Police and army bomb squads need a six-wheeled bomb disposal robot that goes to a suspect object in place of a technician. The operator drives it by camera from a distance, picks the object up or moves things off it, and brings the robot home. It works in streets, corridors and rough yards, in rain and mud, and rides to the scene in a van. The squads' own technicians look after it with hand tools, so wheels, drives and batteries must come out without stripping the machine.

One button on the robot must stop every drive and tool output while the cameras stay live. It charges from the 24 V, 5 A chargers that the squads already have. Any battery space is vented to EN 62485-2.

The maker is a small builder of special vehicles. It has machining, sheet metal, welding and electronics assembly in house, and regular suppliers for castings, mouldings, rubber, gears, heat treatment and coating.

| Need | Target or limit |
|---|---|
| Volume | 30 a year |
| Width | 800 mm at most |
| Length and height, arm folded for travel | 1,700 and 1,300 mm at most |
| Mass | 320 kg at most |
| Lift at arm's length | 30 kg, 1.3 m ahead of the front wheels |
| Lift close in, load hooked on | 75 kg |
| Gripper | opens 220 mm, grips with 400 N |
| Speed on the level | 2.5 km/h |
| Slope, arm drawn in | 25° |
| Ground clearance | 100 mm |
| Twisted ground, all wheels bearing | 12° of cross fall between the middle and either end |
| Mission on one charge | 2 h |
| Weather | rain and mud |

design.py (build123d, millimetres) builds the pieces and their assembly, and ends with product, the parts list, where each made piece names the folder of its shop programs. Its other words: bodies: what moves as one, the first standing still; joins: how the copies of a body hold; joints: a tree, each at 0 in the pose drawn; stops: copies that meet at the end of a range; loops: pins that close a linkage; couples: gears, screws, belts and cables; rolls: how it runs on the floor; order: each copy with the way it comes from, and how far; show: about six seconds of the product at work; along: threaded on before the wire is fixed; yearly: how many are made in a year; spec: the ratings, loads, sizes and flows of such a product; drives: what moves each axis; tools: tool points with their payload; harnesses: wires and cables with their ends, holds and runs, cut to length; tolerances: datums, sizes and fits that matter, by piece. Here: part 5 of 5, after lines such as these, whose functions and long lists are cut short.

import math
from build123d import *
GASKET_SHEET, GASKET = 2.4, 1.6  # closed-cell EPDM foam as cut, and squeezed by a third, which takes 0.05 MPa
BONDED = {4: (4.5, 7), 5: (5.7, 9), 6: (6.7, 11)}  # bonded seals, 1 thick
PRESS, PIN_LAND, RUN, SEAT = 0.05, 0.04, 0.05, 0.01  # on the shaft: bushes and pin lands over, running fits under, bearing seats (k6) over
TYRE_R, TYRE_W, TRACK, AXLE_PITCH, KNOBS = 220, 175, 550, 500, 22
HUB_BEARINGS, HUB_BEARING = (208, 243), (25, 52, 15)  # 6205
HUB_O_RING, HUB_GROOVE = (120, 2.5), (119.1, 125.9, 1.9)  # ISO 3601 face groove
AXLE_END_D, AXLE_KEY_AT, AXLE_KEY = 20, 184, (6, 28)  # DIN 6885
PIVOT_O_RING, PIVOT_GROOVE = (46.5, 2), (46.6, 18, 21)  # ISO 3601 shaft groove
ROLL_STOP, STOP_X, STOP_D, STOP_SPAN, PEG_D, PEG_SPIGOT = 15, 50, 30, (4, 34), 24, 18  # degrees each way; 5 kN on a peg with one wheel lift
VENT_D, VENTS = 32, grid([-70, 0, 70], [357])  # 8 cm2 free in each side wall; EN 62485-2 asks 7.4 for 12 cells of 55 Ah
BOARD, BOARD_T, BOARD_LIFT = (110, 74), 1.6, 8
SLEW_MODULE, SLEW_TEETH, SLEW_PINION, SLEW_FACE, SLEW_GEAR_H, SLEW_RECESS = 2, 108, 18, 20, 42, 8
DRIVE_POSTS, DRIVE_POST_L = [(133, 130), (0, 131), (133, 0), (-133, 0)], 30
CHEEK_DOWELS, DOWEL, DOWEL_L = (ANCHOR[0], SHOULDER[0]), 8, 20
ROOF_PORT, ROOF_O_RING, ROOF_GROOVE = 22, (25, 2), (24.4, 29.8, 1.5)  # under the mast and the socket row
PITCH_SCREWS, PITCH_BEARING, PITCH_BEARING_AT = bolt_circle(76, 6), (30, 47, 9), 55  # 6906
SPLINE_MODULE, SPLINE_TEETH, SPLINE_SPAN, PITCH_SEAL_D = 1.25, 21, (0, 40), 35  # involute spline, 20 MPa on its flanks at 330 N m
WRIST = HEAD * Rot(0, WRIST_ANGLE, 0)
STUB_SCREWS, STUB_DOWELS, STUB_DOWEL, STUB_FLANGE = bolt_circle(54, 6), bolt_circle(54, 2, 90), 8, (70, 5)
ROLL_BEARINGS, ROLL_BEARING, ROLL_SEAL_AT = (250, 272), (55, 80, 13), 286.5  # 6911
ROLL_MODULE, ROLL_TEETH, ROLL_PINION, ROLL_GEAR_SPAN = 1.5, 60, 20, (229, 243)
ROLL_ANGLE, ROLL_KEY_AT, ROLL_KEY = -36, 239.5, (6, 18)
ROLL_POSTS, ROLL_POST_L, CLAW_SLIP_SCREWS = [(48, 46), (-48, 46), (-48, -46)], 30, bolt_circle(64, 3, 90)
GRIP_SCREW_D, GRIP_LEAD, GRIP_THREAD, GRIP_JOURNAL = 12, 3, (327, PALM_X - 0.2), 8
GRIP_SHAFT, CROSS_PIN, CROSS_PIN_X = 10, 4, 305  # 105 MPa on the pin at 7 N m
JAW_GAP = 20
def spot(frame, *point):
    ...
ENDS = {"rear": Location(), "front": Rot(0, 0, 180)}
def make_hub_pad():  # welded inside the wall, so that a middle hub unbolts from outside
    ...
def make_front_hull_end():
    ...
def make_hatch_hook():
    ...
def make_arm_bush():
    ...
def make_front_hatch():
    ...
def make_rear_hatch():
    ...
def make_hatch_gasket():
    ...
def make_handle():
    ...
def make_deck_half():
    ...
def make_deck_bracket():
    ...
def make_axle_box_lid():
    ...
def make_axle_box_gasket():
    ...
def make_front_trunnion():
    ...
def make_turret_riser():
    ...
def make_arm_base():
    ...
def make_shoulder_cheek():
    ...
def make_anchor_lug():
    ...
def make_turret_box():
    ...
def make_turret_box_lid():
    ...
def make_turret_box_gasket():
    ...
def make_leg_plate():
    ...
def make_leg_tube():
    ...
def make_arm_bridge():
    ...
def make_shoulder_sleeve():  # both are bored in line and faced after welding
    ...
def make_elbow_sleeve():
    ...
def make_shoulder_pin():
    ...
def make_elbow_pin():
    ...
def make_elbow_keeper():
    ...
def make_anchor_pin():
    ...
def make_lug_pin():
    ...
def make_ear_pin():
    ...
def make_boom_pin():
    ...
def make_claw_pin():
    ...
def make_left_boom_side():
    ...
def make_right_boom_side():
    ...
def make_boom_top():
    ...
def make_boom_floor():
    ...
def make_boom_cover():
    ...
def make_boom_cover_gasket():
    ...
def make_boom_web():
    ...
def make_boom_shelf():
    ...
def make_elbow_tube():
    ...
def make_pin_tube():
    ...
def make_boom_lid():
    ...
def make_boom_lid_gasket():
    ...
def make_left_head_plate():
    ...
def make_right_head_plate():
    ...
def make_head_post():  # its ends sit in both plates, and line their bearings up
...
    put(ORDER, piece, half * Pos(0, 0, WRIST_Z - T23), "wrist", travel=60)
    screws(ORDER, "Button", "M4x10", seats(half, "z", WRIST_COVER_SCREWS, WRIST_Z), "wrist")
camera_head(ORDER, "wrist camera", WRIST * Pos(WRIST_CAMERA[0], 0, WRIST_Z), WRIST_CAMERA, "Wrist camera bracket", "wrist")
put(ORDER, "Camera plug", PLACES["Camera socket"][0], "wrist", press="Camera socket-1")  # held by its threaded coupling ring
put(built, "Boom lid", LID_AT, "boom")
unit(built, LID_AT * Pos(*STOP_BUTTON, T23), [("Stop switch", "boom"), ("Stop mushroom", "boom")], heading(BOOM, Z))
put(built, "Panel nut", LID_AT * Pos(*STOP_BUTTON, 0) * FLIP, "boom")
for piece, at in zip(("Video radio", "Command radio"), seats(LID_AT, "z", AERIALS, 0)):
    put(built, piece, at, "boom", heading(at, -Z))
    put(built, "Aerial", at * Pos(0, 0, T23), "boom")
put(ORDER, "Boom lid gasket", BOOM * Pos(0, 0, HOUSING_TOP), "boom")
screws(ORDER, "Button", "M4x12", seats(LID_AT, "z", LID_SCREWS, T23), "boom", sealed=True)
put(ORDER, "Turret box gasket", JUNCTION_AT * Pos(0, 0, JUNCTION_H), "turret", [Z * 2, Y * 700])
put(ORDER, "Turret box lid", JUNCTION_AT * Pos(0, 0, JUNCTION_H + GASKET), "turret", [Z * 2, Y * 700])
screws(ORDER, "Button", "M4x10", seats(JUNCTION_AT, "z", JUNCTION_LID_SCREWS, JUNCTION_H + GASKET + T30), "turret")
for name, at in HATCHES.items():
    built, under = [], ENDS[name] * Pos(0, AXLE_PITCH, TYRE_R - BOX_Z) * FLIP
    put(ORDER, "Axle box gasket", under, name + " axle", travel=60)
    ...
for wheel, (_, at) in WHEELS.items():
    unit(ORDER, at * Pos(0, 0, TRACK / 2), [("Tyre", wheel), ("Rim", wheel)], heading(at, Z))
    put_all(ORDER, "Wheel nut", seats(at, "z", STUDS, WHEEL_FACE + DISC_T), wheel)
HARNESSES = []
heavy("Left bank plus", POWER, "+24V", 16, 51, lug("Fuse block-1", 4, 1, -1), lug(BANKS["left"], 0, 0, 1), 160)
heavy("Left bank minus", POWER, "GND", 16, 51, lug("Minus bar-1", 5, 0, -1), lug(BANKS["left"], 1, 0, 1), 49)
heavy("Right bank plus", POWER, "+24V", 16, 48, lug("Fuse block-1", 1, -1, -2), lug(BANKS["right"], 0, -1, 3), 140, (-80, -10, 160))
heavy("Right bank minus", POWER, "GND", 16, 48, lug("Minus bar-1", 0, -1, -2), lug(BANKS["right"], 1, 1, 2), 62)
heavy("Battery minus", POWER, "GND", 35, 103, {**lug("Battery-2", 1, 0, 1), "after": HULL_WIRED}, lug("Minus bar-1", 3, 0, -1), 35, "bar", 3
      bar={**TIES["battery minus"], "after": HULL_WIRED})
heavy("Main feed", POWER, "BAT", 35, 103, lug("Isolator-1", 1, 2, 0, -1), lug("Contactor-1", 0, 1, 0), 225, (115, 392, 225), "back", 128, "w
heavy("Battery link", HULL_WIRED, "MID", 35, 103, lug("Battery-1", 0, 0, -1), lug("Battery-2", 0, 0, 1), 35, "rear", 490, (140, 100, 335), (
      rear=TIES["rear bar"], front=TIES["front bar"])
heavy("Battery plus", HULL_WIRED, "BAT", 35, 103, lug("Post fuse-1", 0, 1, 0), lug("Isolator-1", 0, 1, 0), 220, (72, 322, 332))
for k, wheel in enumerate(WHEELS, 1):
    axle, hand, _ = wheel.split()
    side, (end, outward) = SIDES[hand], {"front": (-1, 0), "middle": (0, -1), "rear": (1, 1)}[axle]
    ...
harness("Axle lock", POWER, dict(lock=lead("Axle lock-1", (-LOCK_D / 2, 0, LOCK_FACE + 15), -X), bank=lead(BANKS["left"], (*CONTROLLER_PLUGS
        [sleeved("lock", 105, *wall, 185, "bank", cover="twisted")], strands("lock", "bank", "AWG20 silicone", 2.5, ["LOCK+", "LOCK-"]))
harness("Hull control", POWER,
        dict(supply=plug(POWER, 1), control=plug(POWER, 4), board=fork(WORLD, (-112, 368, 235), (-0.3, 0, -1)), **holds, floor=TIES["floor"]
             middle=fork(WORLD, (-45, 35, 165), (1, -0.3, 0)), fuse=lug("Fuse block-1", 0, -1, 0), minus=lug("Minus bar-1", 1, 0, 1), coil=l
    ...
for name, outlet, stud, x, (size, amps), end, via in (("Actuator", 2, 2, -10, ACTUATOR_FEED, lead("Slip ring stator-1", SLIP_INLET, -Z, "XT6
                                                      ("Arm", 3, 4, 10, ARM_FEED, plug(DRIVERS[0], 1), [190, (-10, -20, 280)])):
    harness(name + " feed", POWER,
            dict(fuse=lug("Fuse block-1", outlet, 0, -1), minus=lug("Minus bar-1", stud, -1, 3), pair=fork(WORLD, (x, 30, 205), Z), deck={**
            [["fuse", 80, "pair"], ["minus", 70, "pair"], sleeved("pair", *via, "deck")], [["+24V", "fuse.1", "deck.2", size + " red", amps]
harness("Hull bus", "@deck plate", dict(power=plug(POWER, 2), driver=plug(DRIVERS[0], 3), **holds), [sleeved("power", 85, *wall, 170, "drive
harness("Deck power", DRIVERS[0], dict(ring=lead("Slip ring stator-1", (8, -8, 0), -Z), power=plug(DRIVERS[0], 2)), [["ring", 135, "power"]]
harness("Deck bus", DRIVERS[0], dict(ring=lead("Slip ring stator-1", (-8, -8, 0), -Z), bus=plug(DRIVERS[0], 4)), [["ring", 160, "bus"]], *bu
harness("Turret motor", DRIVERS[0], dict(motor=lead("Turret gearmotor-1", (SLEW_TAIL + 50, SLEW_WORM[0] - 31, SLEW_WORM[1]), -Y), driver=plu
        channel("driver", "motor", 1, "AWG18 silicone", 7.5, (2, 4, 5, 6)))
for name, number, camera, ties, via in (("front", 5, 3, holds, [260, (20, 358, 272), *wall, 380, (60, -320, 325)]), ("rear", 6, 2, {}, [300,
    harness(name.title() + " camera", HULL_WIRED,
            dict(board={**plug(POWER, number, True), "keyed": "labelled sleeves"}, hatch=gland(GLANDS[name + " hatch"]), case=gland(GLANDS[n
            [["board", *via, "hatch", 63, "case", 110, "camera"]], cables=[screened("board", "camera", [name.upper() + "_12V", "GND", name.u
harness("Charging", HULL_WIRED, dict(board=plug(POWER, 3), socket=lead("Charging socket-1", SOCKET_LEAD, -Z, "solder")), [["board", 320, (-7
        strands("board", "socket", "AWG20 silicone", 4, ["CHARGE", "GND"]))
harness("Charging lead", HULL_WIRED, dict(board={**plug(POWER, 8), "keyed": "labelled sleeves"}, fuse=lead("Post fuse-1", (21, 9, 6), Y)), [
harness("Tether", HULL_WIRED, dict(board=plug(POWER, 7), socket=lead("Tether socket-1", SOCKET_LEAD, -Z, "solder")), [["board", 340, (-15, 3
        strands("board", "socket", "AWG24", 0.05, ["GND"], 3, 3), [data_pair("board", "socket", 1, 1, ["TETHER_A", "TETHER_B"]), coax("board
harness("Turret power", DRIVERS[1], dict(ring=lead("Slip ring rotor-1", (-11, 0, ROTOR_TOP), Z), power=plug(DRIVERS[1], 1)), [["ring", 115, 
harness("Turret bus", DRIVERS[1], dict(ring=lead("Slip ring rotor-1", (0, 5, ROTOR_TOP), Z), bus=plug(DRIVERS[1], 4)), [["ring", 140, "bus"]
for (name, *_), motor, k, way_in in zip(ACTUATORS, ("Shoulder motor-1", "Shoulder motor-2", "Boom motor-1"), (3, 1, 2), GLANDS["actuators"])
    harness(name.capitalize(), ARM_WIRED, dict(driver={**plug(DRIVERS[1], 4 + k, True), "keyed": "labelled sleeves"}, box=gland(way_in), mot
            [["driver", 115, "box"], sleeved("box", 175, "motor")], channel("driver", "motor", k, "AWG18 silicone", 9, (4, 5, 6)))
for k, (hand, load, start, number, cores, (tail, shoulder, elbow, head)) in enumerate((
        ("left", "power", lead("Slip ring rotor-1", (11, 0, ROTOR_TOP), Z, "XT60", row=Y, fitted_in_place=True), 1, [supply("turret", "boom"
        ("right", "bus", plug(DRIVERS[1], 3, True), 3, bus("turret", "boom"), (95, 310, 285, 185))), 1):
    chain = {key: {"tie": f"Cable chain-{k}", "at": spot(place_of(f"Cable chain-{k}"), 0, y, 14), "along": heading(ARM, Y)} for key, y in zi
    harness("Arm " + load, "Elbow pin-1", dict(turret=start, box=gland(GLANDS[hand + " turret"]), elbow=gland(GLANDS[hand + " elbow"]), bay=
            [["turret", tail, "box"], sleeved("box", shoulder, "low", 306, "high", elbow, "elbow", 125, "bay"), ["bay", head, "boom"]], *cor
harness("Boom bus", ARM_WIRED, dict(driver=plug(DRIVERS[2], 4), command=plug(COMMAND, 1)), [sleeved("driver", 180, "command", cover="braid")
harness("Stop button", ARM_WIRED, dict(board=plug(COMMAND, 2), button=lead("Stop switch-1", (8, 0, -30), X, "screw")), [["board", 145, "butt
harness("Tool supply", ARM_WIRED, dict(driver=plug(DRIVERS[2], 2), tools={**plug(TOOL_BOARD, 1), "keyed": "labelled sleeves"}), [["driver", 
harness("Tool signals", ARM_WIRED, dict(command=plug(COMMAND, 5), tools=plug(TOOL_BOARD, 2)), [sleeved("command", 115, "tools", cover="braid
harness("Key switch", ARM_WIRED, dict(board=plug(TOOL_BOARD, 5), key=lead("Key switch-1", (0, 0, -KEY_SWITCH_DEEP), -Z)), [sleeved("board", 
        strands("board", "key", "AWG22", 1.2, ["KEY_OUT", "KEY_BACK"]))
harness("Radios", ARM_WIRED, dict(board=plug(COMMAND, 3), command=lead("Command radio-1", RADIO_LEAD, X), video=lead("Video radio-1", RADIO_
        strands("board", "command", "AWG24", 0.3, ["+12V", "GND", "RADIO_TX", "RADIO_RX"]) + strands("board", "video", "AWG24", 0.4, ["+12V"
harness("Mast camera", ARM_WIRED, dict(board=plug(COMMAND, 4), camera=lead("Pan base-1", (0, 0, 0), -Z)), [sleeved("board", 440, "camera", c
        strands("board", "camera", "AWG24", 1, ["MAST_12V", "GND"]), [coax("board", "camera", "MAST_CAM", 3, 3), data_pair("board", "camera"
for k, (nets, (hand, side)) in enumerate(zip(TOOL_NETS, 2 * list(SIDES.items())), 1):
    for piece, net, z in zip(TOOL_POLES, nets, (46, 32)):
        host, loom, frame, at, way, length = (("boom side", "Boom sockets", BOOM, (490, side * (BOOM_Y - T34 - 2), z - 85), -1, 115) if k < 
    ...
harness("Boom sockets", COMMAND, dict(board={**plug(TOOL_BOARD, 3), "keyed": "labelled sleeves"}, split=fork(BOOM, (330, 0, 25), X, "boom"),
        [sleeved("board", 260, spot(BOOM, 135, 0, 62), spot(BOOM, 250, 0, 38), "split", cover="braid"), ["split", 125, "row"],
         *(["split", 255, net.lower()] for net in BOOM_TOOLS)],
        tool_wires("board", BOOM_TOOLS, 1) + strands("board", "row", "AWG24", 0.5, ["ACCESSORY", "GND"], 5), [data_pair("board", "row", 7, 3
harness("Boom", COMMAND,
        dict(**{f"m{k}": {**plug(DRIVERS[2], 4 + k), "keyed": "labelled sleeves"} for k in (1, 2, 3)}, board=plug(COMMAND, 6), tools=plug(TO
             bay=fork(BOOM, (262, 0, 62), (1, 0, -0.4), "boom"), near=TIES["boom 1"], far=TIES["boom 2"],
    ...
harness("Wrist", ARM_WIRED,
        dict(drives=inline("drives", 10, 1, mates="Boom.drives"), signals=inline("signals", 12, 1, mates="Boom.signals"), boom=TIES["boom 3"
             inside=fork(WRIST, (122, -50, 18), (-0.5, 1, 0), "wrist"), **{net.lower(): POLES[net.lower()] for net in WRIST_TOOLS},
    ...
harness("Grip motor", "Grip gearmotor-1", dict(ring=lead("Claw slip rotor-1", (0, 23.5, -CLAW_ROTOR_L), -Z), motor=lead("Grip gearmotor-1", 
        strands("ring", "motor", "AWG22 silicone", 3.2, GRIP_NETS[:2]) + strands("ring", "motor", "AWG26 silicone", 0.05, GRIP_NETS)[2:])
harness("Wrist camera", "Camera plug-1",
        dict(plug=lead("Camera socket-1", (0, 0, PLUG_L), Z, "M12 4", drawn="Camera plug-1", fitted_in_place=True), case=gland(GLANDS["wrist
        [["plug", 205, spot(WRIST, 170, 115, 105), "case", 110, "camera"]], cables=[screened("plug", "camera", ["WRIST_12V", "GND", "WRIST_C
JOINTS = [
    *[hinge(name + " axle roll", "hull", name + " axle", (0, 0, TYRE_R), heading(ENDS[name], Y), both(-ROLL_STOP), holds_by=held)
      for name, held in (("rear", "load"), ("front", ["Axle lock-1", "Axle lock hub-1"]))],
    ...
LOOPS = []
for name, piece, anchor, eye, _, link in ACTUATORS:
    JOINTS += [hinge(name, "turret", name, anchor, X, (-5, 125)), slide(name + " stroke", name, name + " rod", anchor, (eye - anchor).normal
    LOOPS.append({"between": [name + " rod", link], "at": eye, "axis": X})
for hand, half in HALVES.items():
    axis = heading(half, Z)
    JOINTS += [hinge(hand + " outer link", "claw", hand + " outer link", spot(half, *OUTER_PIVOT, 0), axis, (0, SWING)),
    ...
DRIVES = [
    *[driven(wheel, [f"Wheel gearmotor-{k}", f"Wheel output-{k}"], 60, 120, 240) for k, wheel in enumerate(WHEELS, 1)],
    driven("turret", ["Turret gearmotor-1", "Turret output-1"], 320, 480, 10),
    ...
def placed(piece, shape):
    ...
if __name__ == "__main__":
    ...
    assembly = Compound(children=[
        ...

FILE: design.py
        *placed("Deck half", make_deck_half()),  # Deck half
        *placed("Deck bracket", make_deck_bracket()),  # Deck bracket
        *placed("Arm base", make_arm_base()),  # Arm base
        *placed("Shoulder cheek", make_shoulder_cheek()),  # Shoulder cheek
        *placed("Anchor lug", make_anchor_lug()),  # Anchor lug
        *placed("Turret riser", make_turret_riser()),  # Turret riser
        *placed("Turret box", make_turret_box()),  # Turret box
        *placed("Arm bridge", make_arm_bridge()),  # Arm bridge
        *placed("Leg plate", make_leg_plate()),  # Leg plate
        *placed("Leg tube", make_leg_tube()),  # Leg tube
        *placed("Shoulder sleeve", make_shoulder_sleeve()),  # Shoulder sleeve
        *placed("Elbow sleeve", make_elbow_sleeve()),  # Elbow sleeve
        *placed("Arm bush", make_arm_bush()),  # Arm bush
        *placed("Shoulder pin", make_shoulder_pin()),  # Shoulder pin
        *placed("Lug pin", make_lug_pin()),  # Lug pin
        *placed("Boom floor", make_boom_floor()),  # Boom floor
        *placed("Boom web", make_boom_web()),  # Boom web
        *placed("Boom shelf", make_boom_shelf()),  # Boom shelf
        *placed("Elbow tube", make_elbow_tube()),  # Elbow tube
        *placed("Pin tube", make_pin_tube()),  # Pin tube
        *placed("Left boom side", make_left_boom_side()),  # Left boom side
        *placed("Right boom side", make_right_boom_side()),  # Right boom side
        *placed("Boom top", make_boom_top()),  # Boom top
        *placed("Command board", make_command_board()),  # Command board
        *placed("Tool board", make_tool_board()),  # Tool board
        *placed("Elbow pin", make_elbow_pin()),  # Elbow pin
        *placed("Elbow keeper", make_elbow_keeper()),  # Elbow keeper
        *placed("Boom pin", make_boom_pin()),  # Boom pin
        *placed("Anchor pin", make_anchor_pin()),  # Anchor pin
        *placed("Ear pin", make_ear_pin()),  # Ear pin
        *placed("Left head plate", make_left_head_plate()),  # Left head plate
        *placed("Head cap", make_head_cap()),  # Head cap
        *placed("Right head plate", make_right_head_plate()),  # Right head plate
        *placed("Wrist nose", make_wrist_nose()),  # Wrist nose
        *placed("Roll spindle", make_roll_spindle()),  # Roll spindle
        *placed("Roll gear", make_roll_gear()),  # Roll gear
        *placed("Roll motor plate", make_roll_motor_plate()),  # Roll motor plate
        *placed("Roll pinion", make_roll_pinion()),  # Roll pinion
        *placed("Grip ring", make_grip_ring()),  # Grip ring
        *placed("Grip screw", make_grip_screw()),  # Grip screw
        *placed("Claw neck", make_claw_neck()),  # Claw neck
        *placed("Crosshead", make_crosshead()),  # Crosshead
        *placed("Claw palm", make_claw_palm()),  # Claw palm
        *placed("Jaw plate", make_jaw_plate()),  # Jaw plate
        *placed("Jaw tip", make_jaw_tip()),  # Jaw tip
        *placed("Jaw pad", make_jaw_pad()),  # Jaw pad
        *placed("Outer link", make_outer_link()),  # Outer link
        *placed("Claw pin", make_claw_pin()),  # Claw pin
        *placed("Inner link", make_inner_link()),  # Inner link
        *placed("Left wrist cheek", make_left_wrist_cheek()),  # Left wrist cheek
        *placed("Right wrist cheek", make_right_wrist_cheek()),  # Right wrist cheek
        *placed("Wrist wall", make_wrist_wall()),  # Wrist wall
        *placed("Pitch shaft", make_pitch_shaft()),  # Pitch shaft
        *placed("Pitch trunnion", make_pitch_trunnion()),  # Pitch trunnion
        *placed("Cheek gasket", make_cheek_gasket()),  # Cheek gasket
        *placed("Cheek cover", make_cheek_cover()),  # Cheek cover
        *placed("Wrist top", make_wrist_top()),  # Wrist top
        *placed("Wrist bottom", make_wrist_bottom()),  # Wrist bottom
        *placed("Camera case", make_camera_case()),  # Camera case
        *placed("Camera bezel", make_camera_bezel()),  # Camera bezel
        *placed("Camera floor", make_camera_floor()),  # Camera floor
        *placed("Wrist camera bracket", make_wrist_camera_bracket()),  # Wrist camera bracket
        *placed("Boom lid", make_boom_lid()),  # Boom lid
        *placed("Boom lid gasket", make_boom_lid_gasket()),  # Boom lid gasket
        *placed("Turret box gasket", make_turret_box_gasket()),  # Turret box gasket
        *placed("Turret box lid", make_turret_box_lid()),  # Turret box lid
        *placed("Axle box gasket", make_axle_box_gasket()),  # Axle box gasket
        *placed("Axle box lid", make_axle_box_lid()),  # Axle box lid
        *placed("Rear hatch", make_rear_hatch()),  # Rear hatch
        *placed("Handle", make_handle()),  # Handle
        *placed("Hull camera bracket", make_hull_camera_bracket()),  # Hull camera bracket
        *placed("Hatch gasket", make_hatch_gasket()),  # Hatch gasket
        *placed("Front hatch", make_front_hatch()),  # Front hatch
        *placed("Front hull end", make_front_hull_end()),  # Front hull end
        *placed("Hub pad", make_hub_pad()),  # Hub pad
        *placed("Hatch hook", make_hatch_hook()),  # Hatch hook
        *placed("Front trunnion", make_front_trunnion()),  # Front trunnion
        *placed("Boom cover", make_boom_cover()),  # Boom cover
        *placed("Boom cover gasket", make_boom_cover_gasket()),  # Boom cover gasket
        *placed("Head post", make_head_post()),  # Head post
        *placed("Head shim", make_head_shim()),  # Head shim
        *placed("Head gasket", make_head_gasket()),  # Head gasket
        *placed("Camera gasket", make_camera_gasket()),  # Camera gasket
        *placed("Camera window", make_camera_window()),  # Camera window
        *placed("Axle lock", make_axle_lock()),  # Axle lock
        *placed("Axle lock hub", make_axle_lock_hub()),  # Axle lock hub
        *placed("Vent", make_vent()),  # Vent
        *placed("Key switch", make_key_switch()),  # Key switch
        *placed("Thumb screw", make_thumb_screw()),  # Thumb screw
        *placed("Vent nut", make_thin_nut(VENT_D, 36, 4)),  # Vent nut
        *placed("Roof O-ring", make_o_ring(*ROOF_O_RING)),  # Roof O-ring
        *placed("Head dowel", make_dowel(DOWEL, DOWEL_L)),  # Head dowel
        *placed("Weld stud", make_weld_stud()),  # Weld stud
        *placed("Roll stop", ring(PEG_D + RUN, STOP_D, 0, STOP_SPAN[1] - STOP_SPAN[0])),  # Roll stop
        *placed("Clinch nut M4", make_clinch_nut(4)),  # Clinch nut M4
        *placed("Pivot O-ring", make_o_ring(*PIVOT_O_RING)),  # Pivot O-ring
        *placed("Lock nut", make_lock_nut()),  # Lock nut
        *placed("Tie mount", make_tie_mount()),  # Tie mount
        *placed("Traction controller", make_traction_controller()),  # Traction controller
        *placed("Washer M5", ring(5.3, 10, 0, 1)),  # Washer M5
        *placed("Lock nut M5", make_insert_nut(5, 8, 4.7, 6.2)),  # Lock nut M5
        *placed("Contactor", make_contactor()),  # Contactor
        *placed("Fuse block", make_fuse_block()),  # Fuse block
        *placed("Minus bar", make_minus_bar()),  # Minus bar
        *placed("Terminal nut", make_thin_nut(6, 10, 5.2)),  # Terminal nut
        *placed("Board standoff", make_standoff(3, BOARD_LIFT, 5.5, 4)),  # Board standoff
        *placed("Hub bearing inner", make_inner_ring(HUB_BEARING)),  # Hub bearing inner
        *placed("Hub bearing outer", make_outer_ring(HUB_BEARING)),  # Hub bearing outer
        *placed("Hub seal", make_seal(32, HUB_BEARING[1], 7)),  # Hub seal
        *placed("Wheel stud", make_wheel_stud()),  # Wheel stud
        *placed("Circlip 25", make_circlip(25)),  # Circlip 25
        *placed("Axle key", make_key(AXLE_KEY)),  # Axle key
        *placed("Wheel gearmotor", make_wheel_gearmotor()),  # Wheel gearmotor
        *placed("Wheel output", make_wheel_output()),  # Wheel output
        *placed("Hub O-ring", make_o_ring(*HUB_O_RING)),  # Hub O-ring
        *placed("Bonded seal M6", ring(*BONDED[6], 0, 1)),  # Bonded seal M6
        *placed("Slewing outer ring", make_slewing_outer_ring()),  # Slewing outer ring
        *placed("Slewing inner ring", make_slewing_inner_ring()),  # Slewing inner ring
        *placed("Drive post", make_standoff(8, DRIVE_POST_L, 13, 10)),  # Drive post
        *placed("Turret gearmotor", make_turret_gearmotor()),  # Turret gearmotor
        *placed("Turret output", make_turret_output()),  # Turret output
        *placed("Washer M6", ring(6.6, 22, 0, 2)),  # Washer M6
        *placed("Slip ring stator", make_slip_ring_stator()),  # Slip ring stator
        *placed("Slip ring rotor", make_slip_ring_rotor()),  # Slip ring rotor
        *placed("Deck spacer", ring(6.4, 12, 0, GASKET)),  # Deck spacer
        *placed("Battery", make_battery()),  # Battery
        *placed("Battery rod", make_battery_rod()),  # Battery rod
        *placed("Lock nut M6", make_insert_nut(6, 10, 5.2, 7)),  # Lock nut M6
        *placed("Post fuse", make_post_fuse()),  # Post fuse
        *placed("Lug dowel", make_dowel(DOWEL, DOWEL_L)),  # Lug dowel
        *placed("Gland M16", make_gland(16, 5.6)),  # Gland M16
        *placed("Bus gland", make_gland(16, 6)),  # Bus gland
        *placed("Power gland", make_gland(16, 8.6)),  # Power gland
        *placed("Cable chain", make_cable_chain()),  # Cable chain
        *placed("Boom actuator", make_boom_actuator()),  # Boom actuator
        *placed("Boom motor", make_actuator_motor()),  # Boom motor
        *placed("Boom rod", make_boom_rod()),  # Boom rod
        *placed("Circlip 16", make_circlip(16)),  # Circlip 16
        *placed("Clinch nut M5", make_clinch_nut(5)),  # Clinch nut M5
        *placed("Clinch nut M6", make_clinch_nut(6)),  # Clinch nut M6
        *placed("Gland nut", make_thin_nut(16, 19, 2.8)),  # Gland nut
        *placed("Tool socket", make_panel_socket(12, 8)),  # Tool socket
        *placed("Tool return socket", make_panel_socket(12, 8)),  # Tool return socket
        *placed("Socket nut", make_thin_nut(12, 15, 2.8)),  # Socket nut
        *placed("Row socket", make_row_socket()),  # Row socket
        *placed("Socket row", make_socket_row()),  # Socket row
        *placed("Pan base", make_pan_base()),  # Pan base
        *placed("Pan body", make_pan_body()),  # Pan body
        *placed("Pan lamp", make_pan_lamp()),  # Pan lamp
        *placed("Zoom camera", make_zoom_camera()),  # Zoom camera
        *placed("Zoom bezel", make_zoom_bezel()),  # Zoom bezel
        *placed("Zoom lens", make_zoom_lens()),  # Zoom lens
        *placed("Shoulder actuator", make_shoulder_actuator()),  # Shoulder actuator
        *placed("Shoulder motor", make_actuator_motor()),  # Shoulder motor
        *placed("Shoulder rod", make_shoulder_rod()),  # Shoulder rod
        *placed("Pitch gearmotor", make_pitch_gearmotor()),  # Pitch gearmotor
        *placed("Pitch output", make_pitch_output()),  # Pitch output
        *placed("Pitch bearing inner", make_inner_ring(PITCH_BEARING)),  # Pitch bearing inner
        *placed("Pitch bearing outer", make_outer_ring(PITCH_BEARING)),  # Pitch bearing outer

        *placed("Pitch seal", make_seal(PITCH_SEAL_D, PITCH_BEARING[1], 7)),  # Pitch seal
        *placed("Roll bearing inner", make_inner_ring(ROLL_BEARING)),  # Roll bearing inner
        *placed("Roll bearing outer", make_outer_ring(ROLL_BEARING)),  # Roll bearing outer
        *placed("Roll seal", make_seal(60, ROLL_BEARING[1], 8)),  # Roll seal
        *placed("Roll key", make_key(ROLL_KEY)),  # Roll key
        *placed("Circlip 55", make_circlip(55)),  # Circlip 55
        *placed("Post", make_standoff(6, ROLL_POST_L, 10, 10)),  # Post
        *placed("Roll gearmotor", make_roll_gearmotor()),  # Roll gearmotor
        *placed("Roll output", make_roll_output()),  # Roll output
        *placed("Washer M4", ring(4.3, 14, 0, 1)),  # Washer M4
        *placed("Claw slip stator", make_claw_slip_stator()),  # Claw slip stator
        *placed("Claw slip rotor", make_claw_slip_rotor()),  # Claw slip rotor
        *placed("Rotor set screw", make_set_screw(4, 5)),  # Rotor set screw
        *placed("Grip gearmotor", make_grip_gearmotor()),  # Grip gearmotor
        *placed("Grip output", make_grip_output()),  # Grip output
        *placed("Cross pin", make_dowel(CROSS_PIN, 20)),  # Cross pin
        *placed("Thrust bearing shaft washer", make_thrust_ring(GRIP_SCREW_D, THRUST_OD - 0.2)),  # Thrust bearing shaft washer
        *placed("Thrust bearing balls", make_thrust_bearing_balls()),  # Thrust bearing balls
        *placed("Thrust bearing housing washer", make_thrust_ring(GRIP_SCREW_D + 1, THRUST_OD)),  # Thrust bearing housing washer
        *placed("Screw bush", ring(GRIP_JOURNAL, 12, 0, 12)),  # Screw bush
        *placed("Jaw spacer", make_standoff(5, JAW_GAP, 8, 0)),  # Jaw spacer
        *placed("Circlip 10", make_circlip(10)),  # Circlip 10
        *placed("Camera socket", make_panel_socket(12, 8)),  # Camera socket
        *placed("Pitch dowel", make_dowel(STUB_DOWEL, 14)),  # Pitch dowel
        *placed("Camera lamp", make_camera_lamp()),  # Camera lamp
        *placed("Camera module", make_camera_module()),  # Camera module
        *placed("Gland M12", make_gland(12, 5.4)),  # Gland M12
        *placed("Camera plug", make_camera_plug()),  # Camera plug
        *placed("Stop switch", make_stop_switch()),  # Stop switch
        *placed("Stop mushroom", make_stop_mushroom()),  # Stop mushroom
        *placed("Panel nut", make_thin_nut(22, 27, 4)),  # Panel nut
        *placed("Video radio", make_radio()),  # Video radio
        *placed("Aerial", make_aerial()),  # Aerial
        *placed("Command radio", make_radio()),  # Command radio
        *placed("Bonded seal M4", ring(*BONDED[4], 0, 1)),  # Bonded seal M4
        *placed("Bonded seal M5", ring(*BONDED[5], 0, 1)),  # Bonded seal M5
        *placed("Isolator", make_isolator()),  # Isolator
        *placed("Charging socket", make_panel_socket(16, 8)),  # Charging socket
        *placed("Tether socket", make_panel_socket(16, 8)),  # Tether socket
        *placed("Tyre", make_tyre()),  # Tyre
        *placed("Rim", make_rim()),  # Rim
        *placed("Wheel nut", make_wheel_nut()),  # Wheel nut
        *placed("Sunk screw M8x20", make_sunk_screw(8, 20)),  # Sunk screw M8x20
        *placed("Cap screw M3x6", make_cap_screw(3, 6)),  # Cap screw M3x6
        *placed("Cap screw M6x25", make_cap_screw(6, 25)),  # Cap screw M6x25
        *placed("Cap screw M6x20", make_cap_screw(6, 20)),  # Cap screw M6x20
        *placed("Cap screw M6x16", make_cap_screw(6, 16)),  # Cap screw M6x16
        *placed("Cap screw M10x40", make_cap_screw(10, 40)),  # Cap screw M10x40
        *placed("Cap screw M10x50", make_cap_screw(10, 50)),  # Cap screw M10x50
        *placed("Button screw M6x20", make_button_screw(6, 20)),  # Button screw M6x20
        *placed("Button screw M6x12", make_button_screw(6, 12)),  # Button screw M6x12
        *placed("Cap screw M4x12", make_cap_screw(4, 12)),  # Cap screw M4x12
        *placed("Cap screw M8x20", make_cap_screw(8, 20)),  # Cap screw M8x20
        *placed("Cap screw M8x25", make_cap_screw(8, 25)),  # Cap screw M8x25
        *placed("Cap screw M10x45", make_cap_screw(10, 45)),  # Cap screw M10x45
        *placed("Cap screw M5x16", make_cap_screw(5, 16)),  # Cap screw M5x16
        *placed("Button screw M3x8", make_button_screw(3, 8)),  # Button screw M3x8
        *placed("Cap screw M4x10", make_cap_screw(4, 10)),  # Cap screw M4x10
        *placed("Cap screw M5x12", make_cap_screw(5, 12)),  # Cap screw M5x12
        *placed("Button screw M6x16", make_button_screw(6, 16)),  # Button screw M6x16
        *placed("Button screw M4x10", make_button_screw(4, 10)),  # Button screw M4x10
        *placed("Button screw M3x12", make_button_screw(3, 12)),  # Button screw M3x12
        *placed("Button screw M4x12", make_button_screw(4, 12)),  # Button screw M4x12
        *placed("Button screw M5x14", make_button_screw(5, 14)),  # Button screw M5x14
        *placed("Cap screw M6x35", make_cap_screw(6, 35)),  # Cap screw M6x35
        *placed("Button screw M6x14", make_button_screw(6, 14)),  # Button screw M6x14
        *placed("Button screw M3x20", make_button_screw(3, 20)),  # Button screw M3x20
        *placed("Button screw M5x10", make_button_screw(5, 10)),  # Button screw M5x10
        *placed("Button screw M4x16", make_button_screw(4, 16)),  # Button screw M4x16
        *placed("Button screw M5x16", make_button_screw(5, 16)),  # Button screw M5x16
        *placed("Cap screw M6x30", make_cap_screw(6, 30)),  # Cap screw M6x30
    ])

product = {
    "name": "Six-wheeled bomb disposal robot",
    "yearly": 30,
    "pieces": PIECES,
    "bodies": BODIES,
    "joins": JOINS,
    "joints": JOINTS,
    "loops": LOOPS,
    "stops": [{"joint": name + " axle roll", "at": angle, "between": [f"Axle box back-{k + 1}", f"Roll stop-{2 * k + n}"]}
              for k, name in enumerate(ENDS) for n, angle in ((1, -ROLL_STOP), (2, ROLL_STOP))],
    "couples": [
        {"follows": "turret pinion", "drive": "turret", "ratio": -SLEW_TEETH / SLEW_PINION, "between": ["Turret pinion-1", "Turret gear-1"]},
        {"follows": "roll pinion", "drive": "claw roll", "ratio": -ROLL_TEETH / ROLL_PINION, "between": ["Roll pinion-1", "Roll gear-1"]},
        {"follows": "grip", "drive": "grip screw", "ratio": -GRIP_LEAD / 360, "between": ["Crosshead-1", "Grip screw-1"]},
    ],
    "rolls": {"along": (0, -1, 0), "wheels": [[wheel, f"Tyre-{k}"] for k, wheel in enumerate(WHEELS, 1)]},
    "drives": DRIVES,
    # Load chart: 30 kg at full reach within 25 degrees of ahead, and to 0.9 m in any direction; 75 kg, hooked in the shut jaws, to 0.65 m.
    # From the joints' angles, the actuators' currents and the tilt sensor, the controller keeps the centre of mass 50 mm inside the front and middle wheels and the rear pivot.
    # With the arm out it drives at 0.1 m/s: 1.5 J at a sudden stop, where 8 J tip it. It lifts the axle lock only with the arm drawn in, and only while the hull doesn't roll.
    "tools": [{"on": "Claw palm-1", "at": spot(WRIST, 565, 0, 0), "payload_kg": 30}],
    # These are screwed together before coating, have their dowel holes drilled and reamed through both, and stay a numbered set.
    "tolerances": {"together": [["Arm base", "Shoulder cheek"], ["Left wrist cheek", "Pitch shaft"]]},
    "harnesses": HARNESSES,
    "order": ORDER,
    "show": [
        {"move": {"roll": 500, "camera tilt": 25}, "seconds": 1.2},
        {"move": {"shoulder": 70, "elbow": 42, "wrist pitch": -15, "grip screw": -4600}, "seconds": 1.6},
        {"move": {"grip screw": -900}, "seconds": 0.8},
        {"move": {"shoulder": 45, "elbow": 70, "wrist pitch": -60, "camera tilt": 0}, "seconds": 1.3},
        {"move": {"turret": 70, "claw roll": 180, "wrist pitch": 0, "camera pan": -60}, "seconds": 1.6},
    ],
    "spec": {"grams": 275000, "size": [TRACK + TYRE_W, None, 1150], "volts": 24},
}
